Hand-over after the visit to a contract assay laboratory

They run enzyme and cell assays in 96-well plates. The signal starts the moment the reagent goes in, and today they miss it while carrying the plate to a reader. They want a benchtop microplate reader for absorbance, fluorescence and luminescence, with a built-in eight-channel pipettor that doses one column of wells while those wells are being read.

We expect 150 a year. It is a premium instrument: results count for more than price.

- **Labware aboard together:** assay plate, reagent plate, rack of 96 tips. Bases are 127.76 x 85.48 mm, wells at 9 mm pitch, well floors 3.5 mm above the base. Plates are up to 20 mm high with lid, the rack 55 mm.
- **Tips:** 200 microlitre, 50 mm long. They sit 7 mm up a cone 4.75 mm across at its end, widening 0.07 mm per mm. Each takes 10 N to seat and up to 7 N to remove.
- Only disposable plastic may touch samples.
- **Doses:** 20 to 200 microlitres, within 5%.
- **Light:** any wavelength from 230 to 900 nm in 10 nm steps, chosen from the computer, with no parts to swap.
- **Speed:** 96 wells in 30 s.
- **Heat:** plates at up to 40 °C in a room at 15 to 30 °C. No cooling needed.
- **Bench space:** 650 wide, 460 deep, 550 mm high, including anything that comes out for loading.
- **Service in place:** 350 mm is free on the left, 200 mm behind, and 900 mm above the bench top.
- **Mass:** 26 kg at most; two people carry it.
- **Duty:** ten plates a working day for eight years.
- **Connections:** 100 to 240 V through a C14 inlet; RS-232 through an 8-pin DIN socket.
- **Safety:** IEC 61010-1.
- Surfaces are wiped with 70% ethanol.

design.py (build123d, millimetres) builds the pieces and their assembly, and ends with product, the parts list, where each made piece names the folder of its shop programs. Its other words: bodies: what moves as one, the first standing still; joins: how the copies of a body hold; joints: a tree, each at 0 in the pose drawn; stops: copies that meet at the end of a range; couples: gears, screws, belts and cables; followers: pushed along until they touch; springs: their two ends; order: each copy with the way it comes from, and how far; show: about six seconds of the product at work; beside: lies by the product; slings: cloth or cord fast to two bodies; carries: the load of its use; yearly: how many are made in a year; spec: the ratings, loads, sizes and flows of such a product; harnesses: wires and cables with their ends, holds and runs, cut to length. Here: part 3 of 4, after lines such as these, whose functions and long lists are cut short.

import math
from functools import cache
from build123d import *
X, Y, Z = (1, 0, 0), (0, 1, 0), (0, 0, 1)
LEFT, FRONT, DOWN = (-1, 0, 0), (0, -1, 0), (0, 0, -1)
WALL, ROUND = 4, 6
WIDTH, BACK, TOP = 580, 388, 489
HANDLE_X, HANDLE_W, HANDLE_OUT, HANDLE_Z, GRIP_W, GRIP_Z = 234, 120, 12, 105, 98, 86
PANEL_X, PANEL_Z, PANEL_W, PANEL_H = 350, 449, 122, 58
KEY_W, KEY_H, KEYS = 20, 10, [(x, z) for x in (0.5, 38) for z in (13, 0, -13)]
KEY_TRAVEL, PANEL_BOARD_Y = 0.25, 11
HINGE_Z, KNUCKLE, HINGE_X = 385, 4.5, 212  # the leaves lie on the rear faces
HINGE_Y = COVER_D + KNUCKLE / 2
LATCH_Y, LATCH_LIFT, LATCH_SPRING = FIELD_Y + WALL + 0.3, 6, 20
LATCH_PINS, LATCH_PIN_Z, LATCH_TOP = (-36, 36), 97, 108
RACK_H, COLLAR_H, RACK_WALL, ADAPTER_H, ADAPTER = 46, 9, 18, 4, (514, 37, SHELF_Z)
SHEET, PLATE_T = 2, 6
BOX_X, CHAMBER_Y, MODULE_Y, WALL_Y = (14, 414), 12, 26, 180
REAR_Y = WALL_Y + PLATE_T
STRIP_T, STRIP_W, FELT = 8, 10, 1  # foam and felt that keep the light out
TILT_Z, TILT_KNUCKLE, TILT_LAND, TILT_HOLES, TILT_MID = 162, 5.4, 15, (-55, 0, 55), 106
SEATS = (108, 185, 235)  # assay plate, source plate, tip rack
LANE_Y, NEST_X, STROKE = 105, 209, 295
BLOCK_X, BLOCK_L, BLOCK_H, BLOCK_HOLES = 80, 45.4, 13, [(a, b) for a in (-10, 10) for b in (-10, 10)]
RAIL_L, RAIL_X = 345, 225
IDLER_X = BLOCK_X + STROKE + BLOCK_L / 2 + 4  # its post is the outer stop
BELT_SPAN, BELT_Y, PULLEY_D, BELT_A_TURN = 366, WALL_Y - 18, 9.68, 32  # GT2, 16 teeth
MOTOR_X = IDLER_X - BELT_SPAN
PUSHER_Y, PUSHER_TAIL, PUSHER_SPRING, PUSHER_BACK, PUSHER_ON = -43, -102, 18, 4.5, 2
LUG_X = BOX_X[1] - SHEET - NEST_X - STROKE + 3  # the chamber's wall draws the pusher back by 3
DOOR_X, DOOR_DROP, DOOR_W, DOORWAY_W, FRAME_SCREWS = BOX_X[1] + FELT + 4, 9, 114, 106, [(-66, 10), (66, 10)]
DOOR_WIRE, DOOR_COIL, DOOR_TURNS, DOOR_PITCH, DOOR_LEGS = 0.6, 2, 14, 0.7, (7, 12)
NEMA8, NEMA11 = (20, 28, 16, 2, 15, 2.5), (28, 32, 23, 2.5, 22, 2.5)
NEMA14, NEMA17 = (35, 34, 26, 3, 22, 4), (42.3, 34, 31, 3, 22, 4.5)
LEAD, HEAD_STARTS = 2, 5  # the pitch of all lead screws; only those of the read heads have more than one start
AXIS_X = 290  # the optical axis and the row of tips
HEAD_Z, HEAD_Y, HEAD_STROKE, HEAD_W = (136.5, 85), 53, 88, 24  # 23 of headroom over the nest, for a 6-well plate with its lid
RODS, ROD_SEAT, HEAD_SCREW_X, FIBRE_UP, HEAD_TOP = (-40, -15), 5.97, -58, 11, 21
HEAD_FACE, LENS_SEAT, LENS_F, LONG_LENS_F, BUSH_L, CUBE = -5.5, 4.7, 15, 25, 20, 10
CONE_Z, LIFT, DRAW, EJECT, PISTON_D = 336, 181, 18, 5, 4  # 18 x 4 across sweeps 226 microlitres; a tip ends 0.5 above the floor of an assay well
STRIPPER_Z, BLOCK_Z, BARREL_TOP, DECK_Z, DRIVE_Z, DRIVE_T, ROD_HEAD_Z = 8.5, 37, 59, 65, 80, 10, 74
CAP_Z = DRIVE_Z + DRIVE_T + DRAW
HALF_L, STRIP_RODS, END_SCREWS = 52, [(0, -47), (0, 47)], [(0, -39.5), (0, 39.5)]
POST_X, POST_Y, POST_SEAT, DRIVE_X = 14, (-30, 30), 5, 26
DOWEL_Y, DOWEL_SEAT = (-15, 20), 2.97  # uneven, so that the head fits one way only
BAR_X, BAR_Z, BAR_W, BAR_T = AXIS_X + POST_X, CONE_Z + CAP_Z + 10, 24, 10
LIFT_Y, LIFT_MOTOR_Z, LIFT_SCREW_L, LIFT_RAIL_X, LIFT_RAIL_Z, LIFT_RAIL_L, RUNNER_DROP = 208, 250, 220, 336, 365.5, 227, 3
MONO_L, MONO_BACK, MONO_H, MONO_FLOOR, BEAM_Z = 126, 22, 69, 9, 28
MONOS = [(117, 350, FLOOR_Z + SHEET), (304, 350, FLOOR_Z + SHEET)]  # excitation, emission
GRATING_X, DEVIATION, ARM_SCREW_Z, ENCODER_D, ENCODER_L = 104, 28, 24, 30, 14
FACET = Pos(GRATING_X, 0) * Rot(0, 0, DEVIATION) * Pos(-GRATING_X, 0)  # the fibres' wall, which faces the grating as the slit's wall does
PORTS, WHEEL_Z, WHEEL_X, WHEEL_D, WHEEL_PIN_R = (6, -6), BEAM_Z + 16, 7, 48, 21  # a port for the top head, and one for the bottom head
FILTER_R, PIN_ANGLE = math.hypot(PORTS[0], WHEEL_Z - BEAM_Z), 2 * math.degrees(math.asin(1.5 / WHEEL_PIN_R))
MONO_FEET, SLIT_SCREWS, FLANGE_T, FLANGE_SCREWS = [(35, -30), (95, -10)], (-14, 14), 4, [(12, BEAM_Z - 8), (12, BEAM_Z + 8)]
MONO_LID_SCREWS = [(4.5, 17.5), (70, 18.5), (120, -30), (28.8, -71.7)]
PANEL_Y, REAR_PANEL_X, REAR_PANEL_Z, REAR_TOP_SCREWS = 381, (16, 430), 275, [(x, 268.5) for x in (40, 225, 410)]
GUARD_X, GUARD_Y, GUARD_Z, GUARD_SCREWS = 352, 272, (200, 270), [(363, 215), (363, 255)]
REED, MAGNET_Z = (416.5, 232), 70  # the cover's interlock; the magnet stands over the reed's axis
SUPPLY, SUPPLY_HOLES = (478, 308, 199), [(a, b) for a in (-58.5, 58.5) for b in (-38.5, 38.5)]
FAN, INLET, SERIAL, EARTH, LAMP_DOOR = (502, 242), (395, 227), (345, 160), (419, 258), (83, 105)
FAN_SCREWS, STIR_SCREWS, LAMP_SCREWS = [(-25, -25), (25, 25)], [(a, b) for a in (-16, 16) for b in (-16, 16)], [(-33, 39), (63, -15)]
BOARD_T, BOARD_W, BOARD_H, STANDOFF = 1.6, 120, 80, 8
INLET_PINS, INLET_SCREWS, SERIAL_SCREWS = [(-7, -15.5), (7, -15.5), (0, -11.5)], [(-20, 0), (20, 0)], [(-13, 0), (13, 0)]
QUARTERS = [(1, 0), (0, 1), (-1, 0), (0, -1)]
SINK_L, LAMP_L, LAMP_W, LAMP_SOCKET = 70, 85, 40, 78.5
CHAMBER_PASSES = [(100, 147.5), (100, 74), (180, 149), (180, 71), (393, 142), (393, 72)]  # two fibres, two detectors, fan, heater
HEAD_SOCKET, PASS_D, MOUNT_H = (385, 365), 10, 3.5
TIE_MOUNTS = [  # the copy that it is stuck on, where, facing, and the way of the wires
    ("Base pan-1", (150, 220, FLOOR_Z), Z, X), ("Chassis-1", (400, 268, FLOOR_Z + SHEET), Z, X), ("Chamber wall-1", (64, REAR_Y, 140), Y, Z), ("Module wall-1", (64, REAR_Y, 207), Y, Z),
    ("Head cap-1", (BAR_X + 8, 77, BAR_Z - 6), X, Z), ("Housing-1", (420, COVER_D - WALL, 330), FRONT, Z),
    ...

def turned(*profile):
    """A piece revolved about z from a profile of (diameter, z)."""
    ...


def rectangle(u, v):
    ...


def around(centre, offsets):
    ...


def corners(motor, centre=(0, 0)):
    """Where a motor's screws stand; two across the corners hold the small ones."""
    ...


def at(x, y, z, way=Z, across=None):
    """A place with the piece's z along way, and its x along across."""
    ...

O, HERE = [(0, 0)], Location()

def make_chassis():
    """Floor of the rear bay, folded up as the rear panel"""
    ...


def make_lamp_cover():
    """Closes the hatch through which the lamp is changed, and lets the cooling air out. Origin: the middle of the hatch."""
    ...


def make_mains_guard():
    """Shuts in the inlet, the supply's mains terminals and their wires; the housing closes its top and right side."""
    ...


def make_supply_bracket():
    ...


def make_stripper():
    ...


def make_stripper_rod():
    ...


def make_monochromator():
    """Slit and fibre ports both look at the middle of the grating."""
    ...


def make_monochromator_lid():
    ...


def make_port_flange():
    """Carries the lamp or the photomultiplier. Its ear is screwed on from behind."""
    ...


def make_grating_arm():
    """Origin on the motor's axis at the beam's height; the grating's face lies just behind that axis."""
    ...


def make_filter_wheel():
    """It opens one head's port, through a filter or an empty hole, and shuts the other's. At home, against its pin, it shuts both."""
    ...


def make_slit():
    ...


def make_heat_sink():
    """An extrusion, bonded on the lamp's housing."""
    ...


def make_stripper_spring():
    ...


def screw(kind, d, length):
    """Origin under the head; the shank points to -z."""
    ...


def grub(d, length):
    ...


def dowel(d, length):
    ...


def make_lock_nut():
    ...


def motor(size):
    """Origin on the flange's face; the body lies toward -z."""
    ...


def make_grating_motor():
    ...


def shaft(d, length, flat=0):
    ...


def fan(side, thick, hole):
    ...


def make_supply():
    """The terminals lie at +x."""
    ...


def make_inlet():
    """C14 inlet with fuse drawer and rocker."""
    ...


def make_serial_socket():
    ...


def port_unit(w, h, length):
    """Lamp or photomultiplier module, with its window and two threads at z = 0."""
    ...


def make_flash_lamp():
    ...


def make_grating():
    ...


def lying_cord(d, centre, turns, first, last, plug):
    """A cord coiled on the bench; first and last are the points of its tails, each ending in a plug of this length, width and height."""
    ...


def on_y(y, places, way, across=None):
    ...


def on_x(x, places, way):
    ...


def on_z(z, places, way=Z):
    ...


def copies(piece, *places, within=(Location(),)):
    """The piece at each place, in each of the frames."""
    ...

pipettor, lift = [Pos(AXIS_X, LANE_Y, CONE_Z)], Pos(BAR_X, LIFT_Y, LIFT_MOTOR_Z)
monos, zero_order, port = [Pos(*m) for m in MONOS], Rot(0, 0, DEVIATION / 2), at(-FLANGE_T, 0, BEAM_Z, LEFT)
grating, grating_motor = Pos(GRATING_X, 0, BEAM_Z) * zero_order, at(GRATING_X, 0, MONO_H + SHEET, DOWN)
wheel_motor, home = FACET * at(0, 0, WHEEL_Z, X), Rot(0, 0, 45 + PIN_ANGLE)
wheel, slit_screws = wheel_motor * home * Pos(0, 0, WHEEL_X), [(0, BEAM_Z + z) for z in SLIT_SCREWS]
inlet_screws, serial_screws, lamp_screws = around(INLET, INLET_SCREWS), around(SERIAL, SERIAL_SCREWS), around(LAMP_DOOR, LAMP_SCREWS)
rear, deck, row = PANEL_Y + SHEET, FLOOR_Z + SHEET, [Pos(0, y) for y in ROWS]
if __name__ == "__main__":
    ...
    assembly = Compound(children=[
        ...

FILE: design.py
        *copies(dowel(3, 12), on_z(CAP_Z + 4, [(POST_X, y) for y in DOWEL_Y]), within=pipettor),  # Head pin
        *copies(make_stripper(), pipettor),  # Stripper
        *copies(make_stripper_rod(), on_z(0, STRIP_RODS), within=pipettor),  # Stripper rod
        *copies(make_stripper_spring(), on_z(BARREL_TOP, STRIP_RODS), within=pipettor),  # Stripper spring
        *copies(screw("button", 2.5, 6), on_z(STRIPPER_Z, STRIP_RODS, DOWN), within=pipettor),  # Stripper screw
        HERE * make_chassis(),  # Chassis-1
        *copies(make_monochromator(), monos),  # Monochromator
        *copies(make_monochromator_lid(), monos),  # Monochromator lid
        *copies(screw("button", 3, 5), on_z(MONO_H + SHEET, MONO_LID_SCREWS), on_z(MONO_H, corners(NEMA14, (GRATING_X, 0)), DOWN), within=monos),  # Monochromator screw
        *copies(screw("button", 4, 10), on_z(-SHEET, MONO_FEET, DOWN), within=monos),  # Bench screw
        *copies(make_grating_motor(), grating_motor, within=monos),  # Grating motor
        *copies(shaft(5, 24, 10), grating_motor * zero_order.inverse(), within=monos),  # Grating motor shaft
        *copies(make_grating_arm(), grating, within=monos),  # Grating arm
        *copies(grub(3, 8), grating * at(10, 0, ARM_SCREW_Z, X), within=monos),  # Grating arm screw
        *copies(make_grating(), grating, within=monos),  # Grating
        *copies(motor(NEMA8), wheel_motor, within=monos),  # Wheel motor
        *copies(shaft(4, 15, 8), wheel_motor * home, within=monos),  # Wheel motor shaft
        *copies(screw("cap", 2, 6), on_z(WALL, corners(NEMA8)), within=[mono * wheel_motor for mono in monos]),  # Wheel motor screw
        *copies(make_filter_wheel(), wheel, within=monos),  # Filter wheel
        *copies(grub(3, 4), wheel * at(5.5, 0, 6, X), within=monos),  # Filter wheel screw
        *copies(turned((0, 1), (10, 1), (10, 3), (0, 3)), [wheel * Pos(FILTER_R * a, FILTER_R * b) for a, b in QUARTERS[:3]], within=monos),  # Filter
        *copies(dowel(3, 6), wheel_motor * Pos(0, WHEEL_PIN_R, 0.5), wheel * Rot(0, 0, 45) * Pos(WHEEL_PIN_R, 0, -2.5), within=monos),  # Wheel pin
        *copies(make_slit(), at(WALL, 0, BEAM_Z, X), within=monos),  # Slit
        *copies(screw("button", 3, 4), on_x(WALL + 0.5, slit_screws, X), within=monos),  # Slit screw
        *copies(make_port_flange(), monos),  # Port flange
        *copies(screw("button", 3, 8), on_x(-2, slit_screws, X), within=monos),  # Port screw
        *copies(screw("button", 3, 10), on_y(MONO_BACK + FLANGE_T, FLANGE_SCREWS, Y), within=monos),  # Flange screw
        monos[0] * port * make_flash_lamp(),  # Flash lamp-1
        monos[0] * Pos(-FLANGE_T - 2 - SINK_L, 0, BEAM_Z + LAMP_W / 2) * make_heat_sink(),  # Heat sink-1
        monos[1] * port * port_unit(22, 36, 50),
        Pos(LAMP_DOOR[0], rear, LAMP_DOOR[1]) * make_lamp_cover(),  # Lamp cover-1
        HERE * make_mains_guard(),  # Mains guard-1
        Pos(*REED, deck + 3) * Box(23, 13, 6),  # Cover switch-1
        HERE * make_supply_bracket(),  # Supply bracket-1
        at(*SUPPLY, FRONT, LEFT) * make_supply(),  # Power supply-1
        *copies(screw("button", 3, 4), on_y(SUPPLY[1] + SHEET, around(SUPPLY[::2], SUPPLY_HOLES), Y)),  # Supply screw
        Pos(*FAN, deck) * fan(60, 25, 3.4),  # Cooling fan-1
        *copies(screw("cap", 3, 30), on_z(deck + 25, around(FAN, FAN_SCREWS))),  # Cooling fan screw
        at(INLET[0], rear, INLET[1], Y, LEFT) * make_inlet(),  # Mains inlet-1
        at(SERIAL[0], rear, SERIAL[1], Y) * make_serial_socket(),  # Serial socket-1
        *copies(screw("button", 3, 8), on_y(rear + 3, inlet_screws, Y), on_y(rear + 1, serial_screws, Y), on_y(rear + SHEET, lamp_screws, Y), on_y(rear, GUARD_SCREWS, Y)),  # Rear screw
        *copies(screw("button", 3, 10), on_y(BACK, REAR_TOP_SCREWS, Y)),  # Rear top screw
        at(EARTH[0], rear, EARTH[1], FRONT) * turned((0, 0), (4, 0), (4, 9.5), (3.1, 10), (0, 10)),  # Earth stud-1
        at(EARTH[0], PANEL_Y - 1, EARTH[1], FRONT) * make_lock_nut(),  # Earth nut-1
        HERE * lying_cord(6.5, (-25, -42), 2.5, [(45, -75, 4), (25, -112, 7), (38, -135, 8)], [(-85, -55, 22), (-50, -55, 10), (-20, -50, 8)], (40, 22, 16)),  # Mains cord-1
        HERE * lying_cord(4.5, (545, -110), 2.9, [(628, -125, 2.6), (642, -138, 4), (662, -138, 4.5)], [(622, -100, 20), (635, -60, 12), (655, -38, 5), (668, -24, 4.5)], (34, 15, 9)),  # Data cable-1
    ])


def each(name, *numbers):
    """Names of copies: each("Pin", 3) is the first three, each("Pin", 2, 5) the second to the fifth."""
    first, last = (1, *numbers)[-2:]
    return [f"{name}-{k}" for k in range(first, last + 1)]


def of(unit, **counts):
    """The copies that belong to the unit-th of several like units, with how many each unit has."""
    return [copy for name, n in counts.items() for copy in each(name.replace("_", " "), unit * n - n + 1, unit * n)]


def made(name, material, finish, **more):
    return {name: {"folder": name.lower().replace(" ", "_"), "material": material, "finish": finish, **more}}


def bought(name, what, material, finish, grams=None, **more):
    return {name: {"bought": what, "material": material, "finish": finish, **({"grams": grams} if grams else {}), **more}}


def thread(d, start, end, male=False, pitch=None):
    return {"male": male, "d": d, "pitch": pitch or {2: 0.4, 2.5: 0.45, 3: 0.5, 4: 0.7, 6: 1}[d], "from": list(start), "to": list(end)}


def tapped(d, places, top, bottom):
    return [thread(d, (*p, top), (*p, bottom)) for p in places]


def stepper(name, rotor, what, size, grams, lead=None, nut=None):
    """The pieces of a stepper motor; lead is the diameter and length of its lead screw."""
    return {**bought(name, what, "laminated steel", "black paint", grams, threads=tapped(size[3], rectangle(*[(-size[2] / 2, size[2] / 2)] * 2), 0, -size[5])),
            **bought(rotor, what, "stainless steel 303", "ground steel", threads=[thread(lead[0], (0, 0, 3), (0, 0, lead[1]), True, LEAD)] if lead else []),
            **(bought(nut, what, "brass", "brass", threads=[thread(lead[0], (0, 0, 3), (0, 0, -10), False, LEAD)]) if nut else {})}


def put(names, way=None, travel=60, **more):
    """A step of the order: the way that the copies come from, or the moves of their path from their place outward."""
    names = [names] if isinstance(names, str) else names
    how = {"path": way} if isinstance(way, list) else {"from": list(way), "travel": travel} if way else {}
    return {"put": names, **how, **more}


def group(name, *steps):
    return {"group": name, "steps": list(steps)}


def joint(name, kind, on, point, axis, span=None, **more):
    """Each body has the name of its joint."""
    return {"name": name, "type": kind, "on": on, "moves": name, "at": list(point), "axis": list(axis), **({"range": list(span)} if span else {}), **more}


def on_facet(k, u, v, z):
    """A point given square to the fibres' wall of the k-th monochromator."""
    return tuple((Pos(*MONOS[k - 1]) * FACET * Pos(u, v, z)).position)


def stop(name, value, a, b):
    return {"joint": name, "at": value, "between": [a, b]}


def spring(copy, a, start, b, end):
    return {"copy": copy, "from": [a, list(start)], "to": [b, list(end)]}


BEIGE, BLACK, PU, AL, SHEET_AL, STAINLESS = "#b0a893 paint", "black anodised aluminium", "cast polyurethane", "aluminium 6061-T6", "aluminium 5052-H32", "stainless steel 303"
DRAWERS, DOORS, LABWARE = ("assay", "source", "tips"), ("Plate door-1", "Plate door-2", "Rack door-1"), ("Microplate-1", "Microplate-2", "Tip rack-1")
NESTS, FELTS = ("Nest-1", "Nest-2", "Rack nest-1"), ("Plate door felt-1", "Plate door felt-2", "Rack door felt-1")
HEADS, FRONT_LENSES, BEAMS = ("top head", "bottom head"), ("Lens-3", "Long lens-1"), ("excitation", "emission")
KEY_CAPS = each("Arrow key", 2) + ["Heat key-1"] + each("Drawer key", 3)
SHAFT_TURNS, SCREW_TURNS, HEAD_TURNS = 360 / BELT_A_TURN, 360 / LEAD, 360 / (LEAD * HEAD_STARTS)  # degrees a millimetre
INWARD = Vector(X).rotate(Axis.Z, DEVIATION)  # from the fibre ports to the grating
OUTWARD, WHEEL_RANGE, LIFT_OUT = tuple(-INWARD), 360 - 2 * PIN_ANGLE, RACK_WALL + 2

pieces = {}

for entry in [
    made("Plinth", PU, "#17306e paint"), *[made(n, PU, BEIGE) for n in ("Base pan", "Housing", "Cover")], made("Chamber lid", PU, "black plastic"),
    *[made(n, "PA12", "black plastic") for n in ("Latch", "Plate door", "Rack door", "Door frame", "Pusher", "Stage hood")],
    made("Key panel", "PET", "#1c3f94 plastic"), made("Window", "PET", "#3a0a10 clear plastic"),
    *[{n: {"folder": "key", "material": "resin", "finish": colour + " plastic"}} for n, colour in (("Arrow key", "#c09c7e"), ("Heat key", "white"), ("Drawer key", "#e6e2bc"))],
    *[made(n, SHEET_AL, BLACK) for n in ("Chamber tray", "Cable shelf", "Module shell", "Module handle", "Front panel", "Top panel", "Pusher cover", "Monochromator lid", "Piston keeper")],
    *[made(n, SHEET_AL, "aluminium") for n in ("Chassis", "Supply bracket", "Mains guard")], made("Lamp cover", "ABS V0", "black plastic"),
    *[made(n, AL, BLACK) for n in ("Plate adapter", "Chamber wall", "Module wall", "Nest", "Rack nest", "Carrier", "Read head", "Stage block", "Stage bar", "Motor mount", "Barrel block", "Head deck",
                                   "Drive plate", "Head cap", "Monochromator", "Port flange", "Grating arm", "Filter wheel")],
    made("Heat sink", "aluminium 6063-T6", BLACK), *[made(n, "stainless steel 304", "stainless steel") for n in ("Slit", "Stripper")],
    made("Belt grip", "resin", "black plastic"), made("Follower bush", "acetal (POM)", "cream plastic"), *[made(n, "felt", "black felt") for n in ("Plate door felt", "Rack door felt")],
    made("Front foam", "foam", "black foam"), made("Lid foam", "foam", "#77705f foam"), made("Light seal", "foam", "dark grey foam"),
    *[made(n, STAINLESS, "stainless steel") for n in ("Barrel", "Piston", "Guide post", "Stripper rod", "Idler post", "Stay post")],
    made("Locating pin", STAINLESS, "stainless steel", threads=[thread(3, (0, 0, -2), (0, 0, -7.5), True)]),
    bought("Fibre port", "SMA 905 fibre receptacle with M6 stud", "brass", "nickel", threads=[thread(6, (0, 0, 0), (0, 0, -4), True)]),
    made("Knob", AL, "red anodised aluminium"),
    *[made(n, "stainless steel 304", "stainless steel") for n in ("Latch spring", "Pusher spring", "Stripper spring")],
    made("Door spring", "stainless spring steel 301", "stainless steel", flexible=True),
    *[made(n, "FR4", "green plastic") for n in ("Axis board", "Controller board", "Panel board", "Diode board")],
    *[{n: {"bought": size}} for size, names in {
        "TAPPING 4.2x13": ["Foot screw"], "TAPPING 4.2x16": ["Housing screw"], "TAPPING 5.5x19": ["Stay tab screw"], "TAPPING 4.2x19": ["Base screw"], "TAPPING 2.9x16": ["Chamber fan screw"],
        "TAPPING 2.9x9.5": ["Hinge screw", "Latch screw", "Panel screw", "Door frame screw"],
        "ISO7380 M2.5x6": ["Diode board screw", "Stripper screw"], "ISO7380 M2.5x8": ["Head nut screw", "Piston drive screw", "Head motor screw"], "ISO7089 M3": ["Drawer motor washer", "Piston motor washer", "Post washer"],
        "ISO7380 M3x4": ["Supply screw", "Slit screw"], "ISO7380 M3x5": ["Monochromator screw"], "ISO7380 M3x6": ["Board screw", "Hood screw", "Shelf screw"], "ISO7380 M3x8": ["Lid screw", "Pusher screw", "Keeper screw", "Rear screw", "Port screw"],
        "ISO7380 M3x10": ["Edge screw", "Drawer motor screw", "Piston motor screw", "Lift nut screw", "Flange screw", "Rear top screw"], "ISO7380 M4x6": ["Tilt hinge screw", "Handle screw"],
        "ISO7380 M4x10": ["Bench screw"], "ISO7380 M4x12": ["Stay eye screw", "Mount screw"], "ISO7380 M6x16": ["Stay post screw"],
        "ISO4762 M2x6": ["Wheel motor screw"], "ISO4762 M3x8": ["Rail screw"], "ISO4762 M3x12": ["Head screw"], "ISO4762 M3x14": ["Lift motor screw"],
        "ISO4762 M3x16": ["Runner screw", "Nest screw"], "ISO4762 M3x30": ["Cooling fan screw"], "ISO4762 M4x35": ["Bar screw"],
        "ISO4026 M3x4": ["Pulley screw", "Filter wheel screw"], "ISO4026 M3x8": ["Grating arm screw"], "ISO4026 M6x30": ["Knob stud"], "MAGNET 10x3": ["Cover magnet"],
        "ISO2338 5x16": ["Stop pin"], "ISO2338 3x12": ["Head pin"], "ISO2338 3x6": ["Wheel pin"], "DIN6799 3.2": ["Idler clip"], "CLINCH M3": ["Clinch nut M3"], "CLINCH M4": ["Clinch nut M4"],
        "STANDOFF M3x10": ["Clinch standoff"], "STUD M4x10": ["Earth stud"], "ISO10511 M4": ["Earth nut"]}.items() for n in names],
    {"Piston seal": {"bought": "ORING 4x1", "material": "rubber FKM"}},
    bought("Foot", "rubber foot 22 x 7, screw hole 4", "rubber", "black rubber", 3), bought("Grommet", "split rubber cable bush 3.4 x 10, for a 6 mm wall", "rubber", "black rubber"),
    bought("Tie mount", "self-adhesive cable tie mount 12 x 12", "PA6", "white plastic"),
    *[bought(f"{n} strip", f"self-adhesive black foam strip {STRIP_T} x {STRIP_W}, from the roll, {length} long", "foam", "black foam") for n, length in (("Corner", 100), ("Panel", 396), ("Notch", 20))],
    bought("Air filter", "self-adhesive fan filter pad 70 x 70 x 4", "foam", "black foam", 2), bought("Latch washer", "large washer 3.2 x 12 x 1", "stainless steel 304", "stainless steel", 0.8),
    *[bought(f"Cover hinge {n} leaf", "piano hinge 32 x 1, 400 long, steel", "zinc steel", BEIGE, 75) for n in ("fixed", "moving")],
    *[bought(f"Tilt hinge {n} leaf", "piano hinge 50 x 1, 160 long, steel", "zinc steel", "zinc steel", 42) for n in ("fixed", "moving")],
    *[bought(n, "tactile switch 6 x 6 x 7, surface mount, 2.5 N", "PA6", "black plastic", 0.15) for n in ("Switch", "Switch button")],
    bought("Wing screw", "wing screw M4 x 8, DIN 316, zinc steel", "zinc steel", "zinc steel", 4, threads=[thread(4, (0, 0, 0), (0, 0, -8), True)]),
    bought("Standoff", "male-female hexagon standoff M3 x 8 + 6, brass", "brass", "brass", 1.7, threads=[thread(3, (0, 0, 0), (0, 0, -6), True), thread(3, (0, 0, STANDOFF), (0, 0, 2))]),
    *[entry for name, length in (("Drawer", RAIL_L), ("Lift", LIFT_RAIL_L)) for what in [f"profile rail and carriage miniature 12, long, {length} long, stainless, 3.72 kN"] for entry in (
        bought(f"{name} rail", what, "stainless steel 440C", "ground steel", round(0.65 * length)),
        bought(f"{name} runner", what, "stainless steel 440C", "ground steel", 54, threads=tapped(3, BLOCK_HOLES, BLOCK_H, BLOCK_H - 3.5)))],
    stepper("Drawer motor", "Drawer motor shaft", "NEMA 14 stepper motor, D shaft 5, 0.18 N m, 0.8 A", NEMA14, 165),
    stepper("Grating motor", "Grating motor shaft", "NEMA 14 stepper motor, 0.9 degree, D shaft 5 x 24, 0.14 N m, 0.6 A, with 17-bit absolute encoder, RS-485", NEMA14, 190),
    stepper("Wheel motor", "Wheel motor shaft", "NEMA 8 stepper motor, D shaft 4, 0.016 N m, 0.3 A", NEMA8, 50),
    stepper("Head motor", "Head lead screw", "NEMA 11 lead screw stepper motor, Tr5 x 10 (P2), 155 long, 0.6 A", NEMA11, 105, (5, 155), "Head nut"),
    stepper("Piston motor", "Piston lead screw", "NEMA 14 lead screw stepper motor, Tr5 x 2, 45 long, 0.18 N m, 0.8 A", NEMA14, 165, (5, 45), "Piston nut"),
    stepper("Lift motor", "Lift lead screw", f"NEMA 17 lead screw stepper motor, Tr8 x 2, {LIFT_SCREW_L} long, 0.26 N m, 1.3 A", NEMA17, 215, (8, LIFT_SCREW_L), "Lift nut"),
    bought("Pulley", "flanged toothed pulley with one set screw, 2 mm pitch, 16 teeth, bore 5", "aluminium 6061", "aluminium", 4, threads=[thread(3, (2.5, 0, 3.5), (6.5, 0, 3.5))]),
    bought("Idler", "idler pulley GT2, 16 teeth, on ball bearings, bore 4", "aluminium 6061", "aluminium", 3),  # it turns on its bearings, not on the post; drawn as one piece
    bought("Belt", "toothed belt from the roll, 2 mm pitch, 6 wide, 764 long", "rubber", "black rubber", 6),  # its ends meet in the grip; drawn as one loop without teeth
    bought("Door pin", "ground stainless rod 3 x 142", "stainless steel 304", "ground steel", 8), bought("Guide rod", "hardened and ground shaft 6 h6 x 174", "stainless steel 420", "ground steel", 38),
    bought("Stop sleeve", "nylon spacer sleeve 6 x 9 x 27, push fit", "PA6", "white plastic", 1),
    bought("Head bush", "polymer plain bush 6 x 8 x 20, bore 6.06 once pressed in", "acetal (POM)", "cream plastic", 0.6),
    bought("Drive bush", "wrapped composite bush 6 x 8 x 10", "mild steel strip with sintered bronze and PTFE lining", "tin-plated steel", 1.65),
    *[bought(n, f"singlet lens 12 mm, plano-convex, f {f} mm, fused silica", "glass", "clear glass", 0.8) for n, f in (("Lens", LENS_F), ("Long lens", LONG_LENS_F))],
    bought("Beam splitter", "beam splitter cube 10 mm, fused silica", "glass", "clear glass", 2.2), bought("Prism", "right-angle prism 10 mm, fused silica", "glass", "clear glass", 1.1),
    bought("Grating", "concave holographic grating 25 x 25, 1200 lines a mm, R 100, corrected for a fixed 28 degree deviation", "glass", "chrome", 8),
    bought("Filter", "order-sorting glass filter 10 x 2", "glass", "#d9a520 clear glass", 0.4),  # a wheel's three cut off at different wavelengths; listed as one kind
    bought("Flash lamp", "xenon flash lamp module with trigger supply, 24 V 20 W", "aluminium", "black paint", 190, threads=tapped(3, [(0, v) for v in SLIT_SCREWS], 0, 7)),
    bought("Photomultiplier", "photomultiplier module with high-voltage supply, current output, 5 V 0.1 W", "aluminium", "black paint", 80, threads=tapped(3, [(0, v) for v in SLIT_SCREWS], 0, 7)),
    bought("Heater", "self-adhesive silicone heater mat 24 V 40 W with NTC sensor, thermostat and thermal fuse", "silicone", "#c8502a rubber", 90),
    bought("Air probe", "NTC air temperature probe 10 k, 0.1 C, stem 4 x 50, M6", STAINLESS, "stainless steel", 8, threads=[thread(6, (0, 0, 0), (0, 0, -PLATE_T), True)]),
    bought("Cover switch", "self-adhesive reed switch 23 x 13 x 6, normally open, 0.5 A", "PA6", "black plastic", 3),
    bought("Head socket", "M12 panel socket, 4 pins, A-coded, M16 x 1.5 tail, for walls to 10", "brass", "nickel", 16, threads=[thread(16, (0, 0, 0), (0, 0, -15), True, 1.5)]),
    bought("Head socket nut", "panel nut M16 x 1.5, 3 thick", "brass", "nickel", 3, threads=[thread(16, (0, 0, 0), (0, 0, 3), False, 1.5)]),
    bought("Chamber fan", "axial fan 40 x 40 x 10, 24 V 1 W", "PBT-GF30", "black plastic", 14), bought("Cooling fan", "axial fan 60 x 60 x 25, 24 V 2 W", "PBT-GF30", "black plastic", 55),
    bought("Power supply", "enclosed power supply 24 V 150 W, 6.5 A, 159 x 97 x 30, with terminal cover", "aluminium", "aluminium", 480, threads=tapped(3, SUPPLY_HOLES, 0, 2.5)),
    bought("Mains inlet", "IEC appliance inlet with switch and fuse, C14, 10 A, screwed", "PA6", "black plastic", 30), bought("Serial socket", "DIN socket, 8 pins, panel mount", "zinc", "nickel", 9),
    bought("Stay", "lanyard of coated cord 2.4 with two eyes", "aramid cord", "black plastic", flexible=True),
    bought("Mains cord", "mains cord with plug and C13 connector", "PVC", "black plastic"), bought("Data cable", "data cable to the computer", "PVC", "#c4c6c6 plastic"),
    bought("Microplate", "96-well microplate, clear bottom, SBS", "PS medical", "black plastic", 55, prop=True),
    bought("Tip rack", "rack of 96 tips, 200 microlitres, SBS", "PP medical", "#303030 plastic", 95, prop=True),  # the tips, 50 long, lift out; drawn as collars on the rack
]:
    pieces.update(entry)

bodies = {
    "frame": [],
    "cover": ["Cover-1", "Cover hinge moving leaf-1", *each("Hinge screw", 6, 9), *each("Latch spring", 2), *each("Latch washer", 2), *each("Latch screw", 2), "Key panel-1", "Window-1",
              *each("Switch", 6), "Panel board-1", *each("Panel screw", 4), *each("Tie mount", 7, 8), "Cover magnet-1"],
    "latch": ["Latch-1"], "adapter": ["Plate adapter-1"],
    "tilt": ["Module shell-1", "Module wall-1", "Front panel-1", "Top panel-1", *each("Wing screw", 4), "Tilt hinge moving leaf-1", *each("Tilt hinge screw", 4, 6), *each("Clinch nut M4", 4, 12),
             "Module handle-1", *each("Handle screw", 2), "Stage hood-1", *each("Hood screw", 2), *each("Panel strip", 2), "Notch strip-1", "Head socket-1", "Head socket nut-1",
             *each("Edge screw", 3, 5), *each("Edge screw", 8, 10), *each("Lid screw", 5, 6), "Tie mount-4", "Tie mount-9", "Axis board-2", *each("Standoff", 5, 8), *each("Board screw", 5, 8), "Stay post-1",
             "Stay post screw-1", "Stay eye screw-1", "Lift rail-1", *each("Rail screw", 22, 26), "Motor mount-1", *each("Mount screw", 2), "Lift motor-1", *each("Lift motor screw", 4)],
    "lift motor": ["Lift lead screw-1"],
    "lift": ["Lift runner-1", "Stage block-1", "Stage bar-1", *each("Runner screw", 13, 16), *each("Bar screw", 2), "Lift nut-1", *each("Lift nut screw", 2), "Knob-1", "Knob stud-1", "Tie mount-5", "Barrel block-1",
             *each("Barrel", 8), *each("Piston seal", 8), "Head deck-1", *each("Head screw", 6), *each("Post washer", 2), *each("Guide post", 2), "Piston motor-1", *each("Piston motor washer", 4),
             *each("Piston motor screw", 4), "Head cap-1", *each("Head pin", 2), *each("Stripper spring", 2)],
    "piston motor": ["Piston lead screw-1"],
    "pistons": ["Drive plate-1", *each("Piston", 8), *each("Drive bush", 4), "Piston keeper-1", *each("Keeper screw", 2), "Piston nut-1", *each("Piston drive screw", 2)],
    "stripper": ["Stripper-1", *each("Stripper rod", 2), *each("Stripper screw", 2)],
}
OPEN = {"latch": LATCH_LIFT, "cover": 180}
joints = [
    joint("cover", "hinge", "frame", (HINGE_X, HINGE_Y, HINGE_Z), LEFT, (0, 180), after={"latch": LATCH_LIFT}, holds_by="hand"),
    joint("latch", "slide", "cover", (HANDLE_X, LATCH_Y, GRIP_Z), Z, (0, LATCH_LIFT)),
    joint("adapter", "slide", "frame", ADAPTER, Z, (0, 250), loose=True),
    joint("tilt", "hinge", "frame", (BOX_X[0] - TILT_KNUCKLE / 2, TILT_MID, TILT_Z), FRONT, (0, 90), after=OPEN, holds_by="hand"),
    joint("lift motor", "hinge", "tilt", (BAR_X, LIFT_Y, LIFT_MOTOR_Z), Z, (0, LIFT * SCREW_TURNS)),
    joint("lift", "slide", "tilt", (LIFT_RAIL_X, WALL_Y - BLOCK_H, BAR_Z), Z, (-LIFT, 0)),
    joint("piston motor", "hinge", "lift", (AXIS_X + DRIVE_X, LANE_Y, CONE_Z + BARREL_TOP), Z, (-DRAW * SCREW_TURNS, EJECT * SCREW_TURNS)),
    joint("pistons", "slide", "lift", (BAR_X, LANE_Y, CONE_Z + DRIVE_Z), Z, (-EJECT, DRAW)),
    joint("stripper", "slide", "lift", (AXIS_X, LANE_Y, CONE_Z + DECK_Z), Z, (-EJECT, 0)),
]
stops = [stop("cover", 0, "Cover-1", "Base pan-1"), stop("cover", 180, "Cover-1", "Housing-1"), stop("latch", 0, "Latch-1", "Cover-1"), stop("latch", LATCH_LIFT, "Latch-1", "Cover-1"),
         stop("tilt", 0, "Module shell-1", "Locating pin-1"), stop("lift", 0, "Stage bar-1", "Module wall-1"), stop("lift", -LIFT, "Stage bar-1", "Module wall-1"),
         stop("pistons", -EJECT, "Drive plate-1", "Head deck-1"), stop("pistons", DRAW, "Drive plate-1", "Head cap-1"), stop("stripper", 0, "Stripper-1", "Barrel-1")]
couples = [{"follows": "lift", "drive": "lift motor", "ratio": -1 / SCREW_TURNS, "between": ["Lift nut-1", "Lift lead screw-1"]},
           {"follows": "pistons", "drive": "piston motor", "ratio": -1 / SCREW_TURNS, "between": ["Piston nut-1", "Piston lead screw-1"]}]
followers = [{"joint": "stripper", "between": ["Stripper rod-1", "Drive plate-1"], "toward": 1}]
springs = [*[spring(f"Latch spring-{k}", "latch", (HANDLE_X + x, LATCH_Y + 4.5, LATCH_TOP), "cover", (HANDLE_X + x, LATCH_Y + 4.5, LATCH_TOP + LATCH_SPRING)) for k, x in enumerate(LATCH_PINS, 1)],
           *[spring(f"Stripper spring-{k}", "lift", (AXIS_X, LANE_Y + y, CONE_Z + BARREL_TOP), "stripper", (AXIS_X, LANE_Y + y, CONE_Z + ROD_HEAD_Z)) for k, (_, y) in enumerate(STRIP_RODS, 1)]]
# Set screws and the screws on carriages also take threadlocker, and the closed seams of chamber and module black tape; neither is listed
joins = [["Air filter-1", "Plinth-1", "glue"], ["Key panel-1", "Cover-1", "glue"], ["Window-1", "Key panel-1", "glue"], ["Front foam-1", "Chamber tray-1", "glue"], ["Lid foam-1", "Chamber lid-1", "glue"],
         ["Light seal-1", "Chamber lid-1", "glue"], ["Heater-1", "Chamber tray-1", "glue"], ["Heat sink-1", "Flash lamp-1", "glue"],
         ["Cover magnet-1", "Cover-1", "glue"], ["Cover switch-1", "Chassis-1", "glue"], ["Notch strip-1", "Module wall-1", "glue"],
         *[[f"{strip} strip-{k}", host, "glue"] for strip, host in (("Corner", "Chamber tray-1"), ("Panel", "Front panel-1")) for k in (1, 2)],
         ["Stay-1", "Stay post-1", "linked"], ["Stay-1", "Stay tab screw-1", "linked"], *[[f"Tie mount-{k}", mount[0], "glue"] for k, mount in enumerate(TIE_MOUNTS, 1)],
         *[[copy, host, "press"] for host, names in {
             "Chamber tray-1": each("Clinch nut M3", 3) + each("Clinch nut M4", 3), "Module shell-1": each("Clinch nut M4", 4, 12),
             "Mains guard-1": each("Clinch nut M3", 15, 16), "Chassis-1": each("Clinch nut M3", 4, 14) + each("Clinch standoff", 8) + ["Earth stud-1"], "Chamber wall-1": ["Stop pin-1", "Idler post-1"] + each("Guide rod", 4) + each("Grommet", 6),
             "Module wall-1": each("Stop pin", 2, 3) + each("Idler post", 2, 3), "Drive plate-1": each("Drive bush", 4), "Head cap-1": each("Head pin", 2),
             "Guide rod-1": ["Stop sleeve-1", "Stop sleeve-3"], "Guide rod-3": ["Stop sleeve-2", "Stop sleeve-4"]}.items() for copy in names]]

for k, (cap, (x, z)) in enumerate(zip(KEY_CAPS, KEYS), 1):
    bodies[f"key {k}"] = [cap, f"Switch button-{k}"]
    joints.append(joint(f"key {k}", "slide", "cover", (PANEL_X + x, 0, PANEL_Z + z), Y, (0, KEY_TRAVEL)))
    stops.append(stop(f"key {k}", KEY_TRAVEL, f"Switch button-{k}", f"Switch-{k}"))
    joins += [[cap, f"Switch button-{k}", "glue"], [f"Switch-{k}", "Panel board-1", "solder"]]

for k, (name, seat, flap, felt, tray, ware) in enumerate(zip(DRAWERS, SEATS, DOORS, FELTS, NESTS, LABWARE), 1):
    (base, shell), z, hinge, y = ("frame", "Chamber tray-1") if k == 1 else ("tilt", "Module shell-1"), seat + 1, seat - DOOR_DROP, LANE_Y + PUSHER_Y
    bodies[base] += of(k, Drawer_rail=1, Rail_screw=7, Stop_pin=1, Drawer_motor=1, Drawer_motor_washer=4, Drawer_motor_screw=4, Idler_post=1, Idler_clip=1, Belt=1, Door_frame=1, Door_pin=1, Door_spring=1, Door_frame_screw=2) + [felt]
    bodies.update({name: of(k, Drawer_runner=1, Carrier=1, Runner_screw=4, Belt_grip=1, Nest_screw=2, Pusher_spring=1, Pusher_cover=1, Pusher_screw=2) + [tray],
                   f"{name} motor": of(k, Drawer_motor_shaft=1, Pulley=1, Pulley_screw=1), f"{name} idler": [f"Idler-{k}"], f"{name} pusher": [f"Pusher-{k}"], f"{name} door": [flap], f"{name} load": [ware]})
    joints += [joint(f"{name} motor", "hinge", base, (MOTOR_X, BELT_Y, z), Y, (0, STROKE * SHAFT_TURNS)), joint(f"{name} idler", "hinge", base, (IDLER_X, BELT_Y, z), Y),
               joint(name, "slide", base, (BLOCK_X, WALL_Y - BLOCK_H, z), X, (0, STROKE)), joint(f"{name} door", "hinge", base, (DOOR_X, LANE_Y, hinge), Y, (0, 90)),
               joint(f"{name} pusher", "slide", name, (NEST_X + LUG_X, y, seat + 3), X, (-PUSHER_BACK, 0)),  # in an empty nest it goes PUSHER_ON further
               joint(f"{name} load", "slide", name, (NEST_X, LANE_Y, seat), Z, (0, LIFT_OUT), comes_out=True, holds_by="hand", after={f"{name} motor": STROKE * SHAFT_TURNS})]
    stops += [stop(name, 0, f"Drawer runner-{k}", f"Stop pin-{k}"), stop(name, STROKE, f"Drawer runner-{k}", f"Idler post-{k}"),
              stop(f"{name} load", 0, ware, tray), stop(f"{name} pusher", 0, f"Pusher-{k}", ware),
              stop(f"{name} door", 0, flap, felt), stop(f"{name} door", 90, flap, f"Door frame-{k}")]
    couples += [{"follows": f"{name} idler", "drive": f"{name} motor", "between": [f"Idler-{k}", f"Pulley-{k}"], "belt": f"Belt-{k}"},
                {"follows": name, "drive": f"{name} motor", "ratio": 1 / SHAFT_TURNS, "between": [f"Belt grip-{k}", f"Pulley-{k}"], "belt": f"Belt-{k}"}]
    followers += [{"joint": f"{name} door", "between": [flap, tray], "toward": -1},
                  {"joint": f"{name} pusher", "between": [f"Pusher-{k}", shell], "toward": 1}]
    springs += [spring(f"Pusher spring-{k}", name, (NEST_X + PUSHER_TAIL - PUSHER_SPRING, y, seat + 2.9), f"{name} pusher", (NEST_X + PUSHER_TAIL, y, seat + 2.9)),
                spring(f"Door spring-{k}", base, (DOOR_X - DOOR_COIL, LANE_Y, hinge - DOOR_LEGS[0]), f"{name} door", (DOOR_X - DOOR_COIL, LANE_Y + DOOR_TURNS * DOOR_PITCH, hinge + DOOR_LEGS[1]))]
    joins += [[f"Door pin-{k}", f"Door frame-{k}", "glue"], [felt, shell, "glue"]]

for k, (name, beam, z, (x0, y0, z0)) in enumerate(zip(HEADS, BEAMS, HEAD_Z, MONOS), 1):
    bodies.update({name: of(k, Read_head=1, Head_bush=1, Follower_bush=1, Lens=1, Beam_splitter=1, Prism=1, Fibre_port=1, Diode_board=1, Diode_board_screw=2, Head_nut=1, Head_nut_screw=2) + [FRONT_LENSES[k - 1]],
                   f"{name} motor": [f"Head lead screw-{k}"],
                   f"{beam} grating": of(k, Grating_motor_shaft=1, Grating_arm=1, Grating_arm_screw=1, Grating=1), f"{beam} wheel": of(k, Wheel_motor_shaft=1, Filter_wheel=1, Filter_wheel_screw=1, Filter=3) + [f"Wheel pin-{2 * k}"]})
    joints += [joint(f"{name} motor", "hinge", "frame", (AXIS_X + HEAD_SCREW_X, REAR_Y, z), FRONT, (0, HEAD_STROKE * HEAD_TURNS)), joint(name, "slide", "frame", (AXIS_X + RODS[0], HEAD_Y, z), Y, (0, HEAD_STROKE)),
               joint(f"{beam} grating", "hinge", "frame", (x0 + GRATING_X, y0, z0 + MONO_H), Z), joint(f"{beam} wheel", "hinge", "frame", on_facet(k, 0, 0, WHEEL_Z), INWARD, (0, WHEEL_RANGE))]
    stops += [stop(name, 0, f"Read head-{k}", f"Stop sleeve-{k}"), stop(name, HEAD_STROKE, f"Read head-{k}", f"Stop sleeve-{k + 2}"),
              *[stop(f"{beam} wheel", angle, *of(k, Wheel_pin=2)[::-1]) for angle in (0, WHEEL_RANGE)]]
    couples.append({"follows": name, "drive": f"{name} motor", "ratio": 1 / HEAD_TURNS, "starts": HEAD_STARTS, "between": [f"Head nut-{k}", f"Head lead screw-{k}"]})
    joins += [*[[c, f"Read head-{k}", "glue"] for c in of(k, Lens=1, Beam_splitter=1) + [FRONT_LENSES[k - 1]]], *[[c, f"Read head-{k}", "press"] for c in of(k, Head_bush=1, Follower_bush=1)],
              [f"Prism-{k}", f"Beam splitter-{k}", "glue"], [f"Wheel pin-{2 * k - 1}", f"Monochromator-{k}", "press"], [f"Wheel pin-{2 * k}", f"Filter wheel-{k}", "press"],
              [f"Grating-{k}", f"Grating arm-{k}", "glue"], *[[c, f"Filter wheel-{k}", "glue"] for c in of(k, Filter=3)]]


def drawer_steps(k):
    """Fits drive and nest of one level to its wall."""
    return [put(of(k, Stop_pin=1, Idler_post=1), FRONT), put(of(k, Drawer_rail=1, Drawer_runner=1), FRONT), put(of(k, Rail_screw=7)[1:], FRONT),
            put(of(k, Rail_screw=7)[0], FRONT, aside={f"Drawer runner-{k}": [40, 0, 0]}),
            put(of(k, Drawer_motor=1, Drawer_motor_shaft=1), Y), put(of(k, Drawer_motor_washer=4), FRONT), put(of(k, Drawer_motor_screw=4), FRONT),
            put(of(k, Pulley=1, Idler=1), FRONT), put(f"Pulley screw-{k}", [[8, 0, 0], [0, -40, 0]]),
            put(f"Idler clip-{k}", [[-8, 0, 0], [0, -40, 0]]), put(f"Belt grip-{k}", FRONT), put(f"Belt-{k}", in_place="wound"),
            group(f"nest {k}", put(NESTS[k - 1]), put(f"Pusher-{k}", Z), put(f"Pusher spring-{k}", Z), put(f"Pusher cover-{k}", Z), put(of(k, Pusher_screw=2), Z), put(f"Carrier-{k}", Y), put(of(k, Nest_screw=2), Y),
                  put(LABWARE[k - 1], Z)),
            put(f"@nest {k}", FRONT, 180), put(of(k, Runner_screw=4), [[0, -20, 0], [0, 0, 1.8], [0, -160, 0]])]


def door_steps(k):
    return [group(f"door {k}", put(f"Door frame-{k}"), put(f"Door spring-{k}", Z), put(DOORS[k - 1], [[-12, 0, 0], [0, 0, 90]]), put(f"Door pin-{k}", FRONT, 150)),
            put(FELTS[k - 1], X), put(f"@door {k}", X), put(of(k, Door_frame_screw=2), [[-15, 0, 0], [0, 170, 0]])]


def head_steps(k, out):
    """out: the side of the read head that faces away from the plate."""
    nut, back = (Y if k == 1 else FRONT), tuple(-v for v in out)
    return [group(f"read head {k}", put(f"Read head-{k}"), put(of(k, Head_bush=1, Follower_bush=1), FRONT), put(f"Lens-{k}", back), put(FRONT_LENSES[k - 1], back),
                  put(f"Beam splitter-{k}", out), put(f"Prism-{k}", out), put(f"Fibre port-{k}", [[-8, 0, 0], [0, 0, 30 * out[2]]]),
                  put(f"Diode board-{k}", out), put(of(k, Diode_board_screw=2), out), put(f"Head nut-{k}", nut), put(of(k, Head_nut_screw=2), nut)),
            put(of(k, Guide_rod=2), FRONT), put(f"Stop sleeve-{k + 2}", FRONT, 180), put(of(k, Head_motor=1, Head_lead_screw=1), Y, 170), put(of(k, Head_motor_screw=2), FRONT, 180),
            put(f"@read head {k}", FRONT, 80), put(f"Stop sleeve-{k}", FRONT)]


def monochromator_steps(k, unit):
    """The monochromator, and the unit on its flange."""
    inside, behind, home = [list(INWARD * 25), [0, 0, 80]], [[25, 0, 0], [0, 0, 80]], Vector(Y).rotate(Axis.X, 45 + PIN_ANGLE).rotate(Axis.Z, DEVIATION)
    return [group(f"grating {k}", put(f"Monochromator lid-{k}"), put(of(k, Grating_motor=1, Grating_motor_shaft=1), Z), put(each("Monochromator screw", 8 * k - 3, 8 * k), DOWN),
                  put(f"Grating arm-{k}", DOWN), put(f"Grating arm screw-{k}", tuple(Vector(X).rotate(Axis.Z, DEVIATION / 2))), put(f"Grating-{k}", DOWN)),
            group(f"wheel {k}", put(f"Filter wheel-{k}"), put(of(k, Filter=3) + [f"Wheel pin-{2 * k}"], tuple(INWARD)), put(f"Filter wheel screw-{k}", tuple(home))),
            group(f"monochromator {k}", put(f"Monochromator-{k}"), put(each("Fibre port", 2 * k + 1, 2 * k + 2) + [f"Wheel pin-{2 * k - 1}"], OUTWARD), put(of(k, Wheel_motor=1, Wheel_motor_shaft=1), OUTWARD),
                  put(of(k, Wheel_motor_screw=2), inside), put(f"Slit-{k}", behind), put(of(k, Slit_screw=2), behind), put(f"@wheel {k}", inside), put(f"@grating {k}", Z),
                  put(each("Monochromator screw", 8 * k - 7, 8 * k - 4), Z)),
            group(f"port {k}", put(unit), put(f"Port flange-{k}", X), put(of(k, Port_screw=2), X), *[put("Heat sink-1", Z)] * (k == 1))]


order = [
    put("Plinth-1"), put(each("Foot", 4) + ["Air filter-1"], DOWN), put(each("Foot screw", 4), DOWN), put("Base pan-1", Z), put("Tie mount-1", Z),
    *monochromator_steps(1, "Flash lamp-1"), *monochromator_steps(2, "Photomultiplier-1"),
    group("emission", put("@monochromator 2"), put("@port 2", Y), put(each("Flange screw", 3, 4), Y)),
    group("bench", put("Chassis-1"), put(each("Clinch nut M3", 4, 5), DOWN), put(each("Clinch nut M3", 6, 14), FRONT), put(each("Clinch standoff", 8) + ["Earth stud-1"], Y),
          put("@emission", FRONT, 160), put("@monochromator 1", FRONT, 160), put(each("Bench screw", 4), DOWN), put(["Axis board-3", "Controller board-1"], [[0, -4, 0], [0, 0, 120]]),
          put(each("Board screw", 9, 16) + ["Earth nut-1"], FRONT, 160), put("@port 1", [[0, 0, 8], [0, 90, 0]]), put(each("Flange screw", 2), Y),
          put(["Mains inlet-1", "Serial socket-1", "Lamp cover-1"], Y), put(each("Rear screw", 6), Y),
          put(["Cooling fan-1", "Cover switch-1", "Tie mount-2", *each("Tie mount", 10, 11), *each("Tie mount", 14, 15)], Z), put("Tie mount-12", FRONT, 160), put(each("Cooling fan screw", 2), Z)),
    put("@bench", Z, 100), put("Supply bracket-1", Z, 230), put(each("Base screw", 5, 11), Z, 230), put("Power supply-1", FRONT, 330), put(each("Supply screw", 4), [[0, 15, 0], [0, 0, 140]]),
    group("guard", put("Mains guard-1"), put(each("Clinch nut M3", 15, 16), [[0, -10, 0], [0, 0, 80]])), put("@guard", [[-35, 0, 0], [0, -200, 0]]), put(each("Rear screw", 7, 8), Y),
    group("chamber works", put("Chamber wall-1"), put(each("Grommet", 6), Y), *head_steps(1, Z), *head_steps(2, DOWN), *drawer_steps(1),
          put("Cable shelf-1", FRONT, 170), put(each("Shelf screw", 2), FRONT, 170), put(each("Standoff", 4) + ["Tie mount-3", "Air probe-1"], Y), put("Axis board-1", Y),
          put(each("Board screw", 4), Y)),
    group("chamber", put("Chamber tray-1"), put(each("Corner strip", 2), Y, 190), put(each("Clinch nut M3", 3), [[0, 0, -10], [0, 200, 0]]), put(each("Clinch nut M4", 3), [[10, 0, 0], [0, 160, 0]]), put("Heater-1", [[0, 0, 5], [0, 180, 0]]),
          *door_steps(1), put("@chamber works", Y, 200), put(each("Edge screw", 2), LEFT), put(each("Edge screw", 6, 7), X), put("Front foam-1", FRONT)),
    put("@chamber", Z, 130), put(each("Base screw", 4), [[0, 0, 22], [0, 0, 110]]),
    group("lid", put("Chamber lid-1"), put("Chamber fan-1", Z), put(each("Chamber fan screw", 4), Z), put(["Light seal-1", "Lid foam-1"], Z)),
    put("@lid", Z), put(each("Lid screw", 4) + each("Locating pin", 2), Z),
    group("pistons", put("Drive plate-1"), put(each("Drive bush", 2), DOWN), put(each("Drive bush", 3, 4) + each("Piston", 8), Z), put("Piston keeper-1", Z), put(each("Keeper screw", 2), Z), put("Piston nut-1", DOWN),
          put(each("Piston drive screw", 2), DOWN)),
    group("pipettor", put("Barrel block-1"), put(each("Barrel", 8), Z), put(each("Piston seal", 8), Z), put("Head deck-1", Z), put(each("Head screw", 2) + each("Guide post", 2), Z),
          put(each("Post washer", 2), DOWN), put(each("Head screw", 5, 6), DOWN), put(["Piston motor-1", "Piston lead screw-1"], DOWN, 100), put(each("Piston motor washer", 4), Z),
          put(each("Piston motor screw", 4) + each("Stripper spring", 2), Z), put(each("Stripper rod", 2), Z, 100),
          put("Stripper-1", DOWN), put(each("Stripper screw", 2), DOWN), put("@pistons", Z, 80), put("Head cap-1", Z), put(each("Head screw", 3, 4) + each("Head pin", 2), Z), put("Tie mount-5", X)),
    group("knob", put("Knob-1"), put("Knob stud-1", DOWN)),
    group("module works", put("Module wall-1"), put("Head socket-1", FRONT), put(["Head socket nut-1", "Notch strip-1"], Y), *drawer_steps(2), *drawer_steps(3), put(["Lift rail-1", "Lift runner-1"], FRONT, 180),
          put(each("Rail screw", 22, 25), FRONT, 180), put("Rail screw-26", FRONT, 180, aside={"Lift runner-1": [0, 0, -60]}), put("Stage block-1", FRONT, 180), put(each("Runner screw", 13, 16), FRONT, 180), put("Stage bar-1", FRONT, 180),
          put(each("Bar screw", 2), LEFT, 300), put("Motor mount-1", Y), put(each("Mount screw", 2), FRONT, 180), put("Lift nut-1", [[0, 0, -20], [0, 50, 0]]), put(each("Lift nut screw", 2), [[0, 0, -20], [0, 50, 0]]),
          put(["Lift motor-1", "Lift lead screw-1"], DOWN, 320), put(each("Lift motor screw", 4), [[0, 0, 20], [0, 50, 0]]), put("Stage hood-1", Y), put(each("Hood screw", 2), Y),
          put(each("Standoff", 5, 8) + ["Stay post-1", "Tie mount-4", "Tie mount-9"], Y), put("Stay post screw-1", FRONT, 180), put("Axis board-2", Y),
          put(each("Board screw", 5, 8), Y)),
    group("module", put("Module shell-1"), put(each("Clinch nut M4", 4, 6), [[10, 0, 0], [0, 160, 0]]), put(each("Clinch nut M4", 7, 10), Y, 180),
          put(each("Clinch nut M4", 11, 12), [[-10, 0, 0], [0, 160, 0]]), put("Module handle-1", X), put(each("Handle screw", 2), X), *door_steps(2), *door_steps(3), put("@module works", Y, 200),
          put(each("Edge screw", 3, 5), LEFT), put(each("Edge screw", 8, 10), X), put("@pipettor", [[0, 0, -10], [0, -180, 0]]), put("@knob", Z), put("Stay-1", Y), put("Stay eye screw-1", Y),
          put("Top panel-1", Z), put(each("Lid screw", 5, 6), Z)),
    put("@module", Z, 330), put(["Tilt hinge fixed leaf-1", "Tilt hinge moving leaf-1"], LEFT), put(each("Tilt hinge screw", 6), LEFT),
    group("housing", put("Housing-1"), put("Tie mount-6", FRONT), put("Tie mount-13", DOWN, 230)), put("@housing", Z, 430), put(each("Housing screw", 6), DOWN), put(each("Rear top screw", 3), Y), put("Stay tab screw-1", [[0, -22, 0], [60, 0, 0]]),
    group("front", put("Front panel-1"), put(each("Panel strip", 2), Y)), put("@front", FRONT), put(each("Wing screw", 4), FRONT),
    group("keys", put("Panel board-1"), *[put(of(k, Switch=1, Switch_button=1), FRONT) for k in range(1, 7)], put(KEY_CAPS, FRONT)),
    group("latch", put("Latch-1"), put(each("Latch spring", 2), Z)),
    group("cover", put("Cover-1"), put(each("Tie mount", 7, 8) + ["Cover magnet-1"], [[-10, 0, 0], [0, 0, -350]]), put("Key panel-1", FRONT), put("Window-1", FRONT), put("@keys", [[0, 30, 0], [-20, 0, 0], [0, 0, -450]]), put(each("Panel screw", 4), [[0, 30, 0], [0, 0, -450]]),
          put("@latch", Y, 260), put(each("Latch washer", 2), Y, 260), put(each("Latch screw", 2), Y, 260)),
    put("@cover", Z, 450), put(["Cover hinge fixed leaf-1", "Cover hinge moving leaf-1"], Y, 160), put(each("Hinge screw", 9), Y, 160), put(["Plate adapter-1", "Mains cord-1", "Data cable-1"], [[0, 0, 10], [0, -200, 0]]),
]

# Wiring. A way lists the free lengths, the points that the fitter leads the wires through, and the holds between them

def plug(board, ref, **more):
    return {"board": board, "ref": ref, "keyed": "numbered marker sleeve", **more}


def end(copy, place, out, by="lead", **more):
    return {"on": copy, "by": by, "at": place, "out": out, **more}


def tie(k):
    _, place, facing, along = TIE_MOUNTS[k - 1]
    return {"tie": f"Tie mount-{k}", "at": [p + f * (MOUNT_H + 2) for p, f in zip(place, facing)], "along": along}


def grommet(k):
    x, z = CHAMBER_PASSES[k - 1]
    return {"by": f"Grommet-{k}", "at": (x, WALL_Y + PLATE_T / 2, z), "along": Y}


def harness(name, after, a, way, b, nets, size="AWG26", amps=0.1, colours="red black white blue yellow", cover="twisted"):
    """One run from a to b, pin to pin."""
    holds = {f"h{k}": step for k, step in enumerate(way) if isinstance(step, dict)}
    via = ["a", *[f"h{k}" if isinstance(step, dict) else step for k, step in enumerate(way)], "b"]
    wires = [[net, f"a.{pin}", f"b.{pin}", f"{size} {colour}", amps] for pin, (net, colour) in enumerate(zip(nets.split(), colours.split()), 1)]
    return {"name": name, "after": after, "ends": {"a": a, "b": b}, "holds": holds, "runs": [{"via": via, "cover": cover}], "wires": wires}


def coils(name, after, a, way, b, driver, amps, **more):
    return harness(name, after, a, way, b, " ".join(f"M{driver}_{n}" for n in ("A2", "A1", "B1", "B2")), amps=amps, colours="green black red blue", **more)


def motor_leads(copy, after, place, out, way, board, driver, amps):
    return coils(f"{copy} leads", after, end(copy, place, out), way, plug(board, f"J{driver + 1}"), driver, amps)


LOWER, UPPER, OPTICS, MAIN = "Axis board-1", "Axis board-2", "Axis board-3", "Controller board-1"  # the axis boards are alike, so each has spare sockets
BUS, THREADED, FIBRE = "GND BUS_A BUS_B", {"fitted_in_place": True}, {"kind": "quartz fibre, sheathed", "d": 1.6}
LEAD_X, TERMINAL = MOTOR_X + NEMA14[0] / 2, (SUPPLY[0] - 77.5, SUPPLY[1] - 11)
(EX_X, EX_Y), (EM_X, EM_Y) = [(x + GRATING_X, y) for x, y, _ in MONOS]  # the gratings' motors
MOTOR_TOP = MONOS[0][2] + MONO_H + SHEET + NEMA14[1]
INLET_TABS = {pin: (INLET[0] - x, PANEL_Y - 26, INLET[1] + z) for pin, (x, z) in zip(("L", "N", "PE"), INLET_PINS)}
harnesses = [
    motor_leads("Drawer motor-1", "Base screw-1", (LEAD_X, 214, SEATS[0] + 1), X, [120, (110, 220, 95), tie(1), 205, (300, 224, 62)], LOWER, 3, 0.8),
    motor_leads("Head motor-1", "Board screw-4", (246, 212, HEAD_Z[0]), X, [110, (295, 222, 105)], LOWER, 2, 0.6),
    motor_leads("Head motor-2", "Board screw-4", (246, 212, HEAD_Z[1]), X, [60, (275, 220, 78)], LOWER, 1, 0.6),
    motor_leads("Drawer motor-2", "Board screw-8", (LEAD_X, 214, SEATS[1] + 1), X, [170, (125, 218, 225)], UPPER, 2, 0.8),
    motor_leads("Drawer motor-3", "Board screw-8", (LEAD_X, 214, SEATS[2] + 1), X, [110, (105, 218, 258)], UPPER, 1, 0.8),
    motor_leads("Lift motor-1", "Board screw-8", (BAR_X - NEMA17[0] / 2, LIFT_Y, 222), LEFT, [140, (215, 218, 245)], UPPER, 3, 1.3),
    coils("Head cord", "@knob", end("Piston motor-1", (AXIS_X + DRIVE_X, LANE_Y - NEMA14[0] / 2, 369), FRONT), [94, (320, 74, 385), (319, 74, 420), tie(5), 175, (345, 80, 462), (378, 95, 400)],
          end("Head socket-1", (HEAD_SOCKET[0], WALL_Y - 4, HEAD_SOCKET[1]), FRONT, "M12 4"), 4, 0.8, size="AWG26 flex", cover="white sleeve"),
    coils("Head socket leads", "Board screw-8", end("Head socket-1", (HEAD_SOCKET[0], WALL_Y + 19, HEAD_SOCKET[1]), Y, "solder", pitch=2),
          [225, (380, 212, 330), (352, 194, 215), tie(9), 170, (245, 200, 208), (212, 224, 262)], plug(UPPER, "J5"), 4, 0.8),
    motor_leads("Wheel motor-1", "Supply screw-1", on_facet(1, -23, 0, WHEEL_Z + NEMA8[0] / 2), Z, [120, (100, 302, 150), (78, 335, 170)], OPTICS, 4, 0.3),
    motor_leads("Grating motor-1", "Supply screw-1", (EX_X - NEMA14[0] / 2, EX_Y, MOTOR_TOP - 6), LEFT, [145, (150, 336, 145), (108, 336, 158)], OPTICS, 3, 0.6),
    motor_leads("Wheel motor-2", "Supply screw-1", on_facet(2, -23, 0, WHEEL_Z + NEMA8[0] / 2), Z, [235, (272, 298, 146), (190, 314, 156), (132, 332, 170)], OPTICS, 2, 0.3),
    motor_leads("Grating motor-2", "Supply screw-1", (EM_X - NEMA14[0] / 2, EM_Y, MOTOR_TOP - 6), LEFT, [150, (330, 358, 140), tie(12), 150, (200, 375, 148), (178, 356, 146), (156, 344, 164)], OPTICS, 1, 0.6),
    harness("Excitation encoder", "Supply screw-1", end("Grating motor-1", (EX_X, EX_Y - ENCODER_D / 2, MOTOR_TOP + ENCODER_L / 2), FRONT), [90, (245, 320, 166), (268, 340, 174)], plug(MAIN, "J9"), "+5V " + BUS),
    harness("Emission encoder", "Supply screw-1", end("Grating motor-2", (EM_X - ENCODER_D / 2, EM_Y, MOTOR_TOP + ENCODER_L / 2), LEFT), [145, (345, 330, 166), (298, 328, 168)], plug(MAIN, "J10"), "+5V " + BUS),
    harness("Lamp", "Supply screw-1", end("Flash lamp-1", (MONOS[0][0] - FLANGE_T - LAMP_SOCKET, MONOS[0][1], MONOS[0][2] + BEAM_Z + LAMP_W / 2), Z, "JST XH 4", row=Y),
            [175, (34, 345, 155), (48, 335, 228)], plug(OPTICS, "J6"), "+24V LOAD SENSE GND", "AWG24", 0.9),

    harness("Photomultiplier", "Supply screw-1", end("Photomultiplier-1", (258, MONOS[1][1], 104), Z), [200, (250, 326, 142), (205, 320, 190), (170, 338, 222)], plug(OPTICS, "J10"), "+5V GND ANODE GAIN", cover="braid"),
    harness("Cooling fan", "Supply screw-1", end("Cooling fan-1", (FAN[0] - 30, 266, 70), LEFT), [75, tie(2), 230, (362, 266, 85), (338, 272, 145), (308, 320, 176)], plug(MAIN, "J7"), "+24V>FAN GND"),
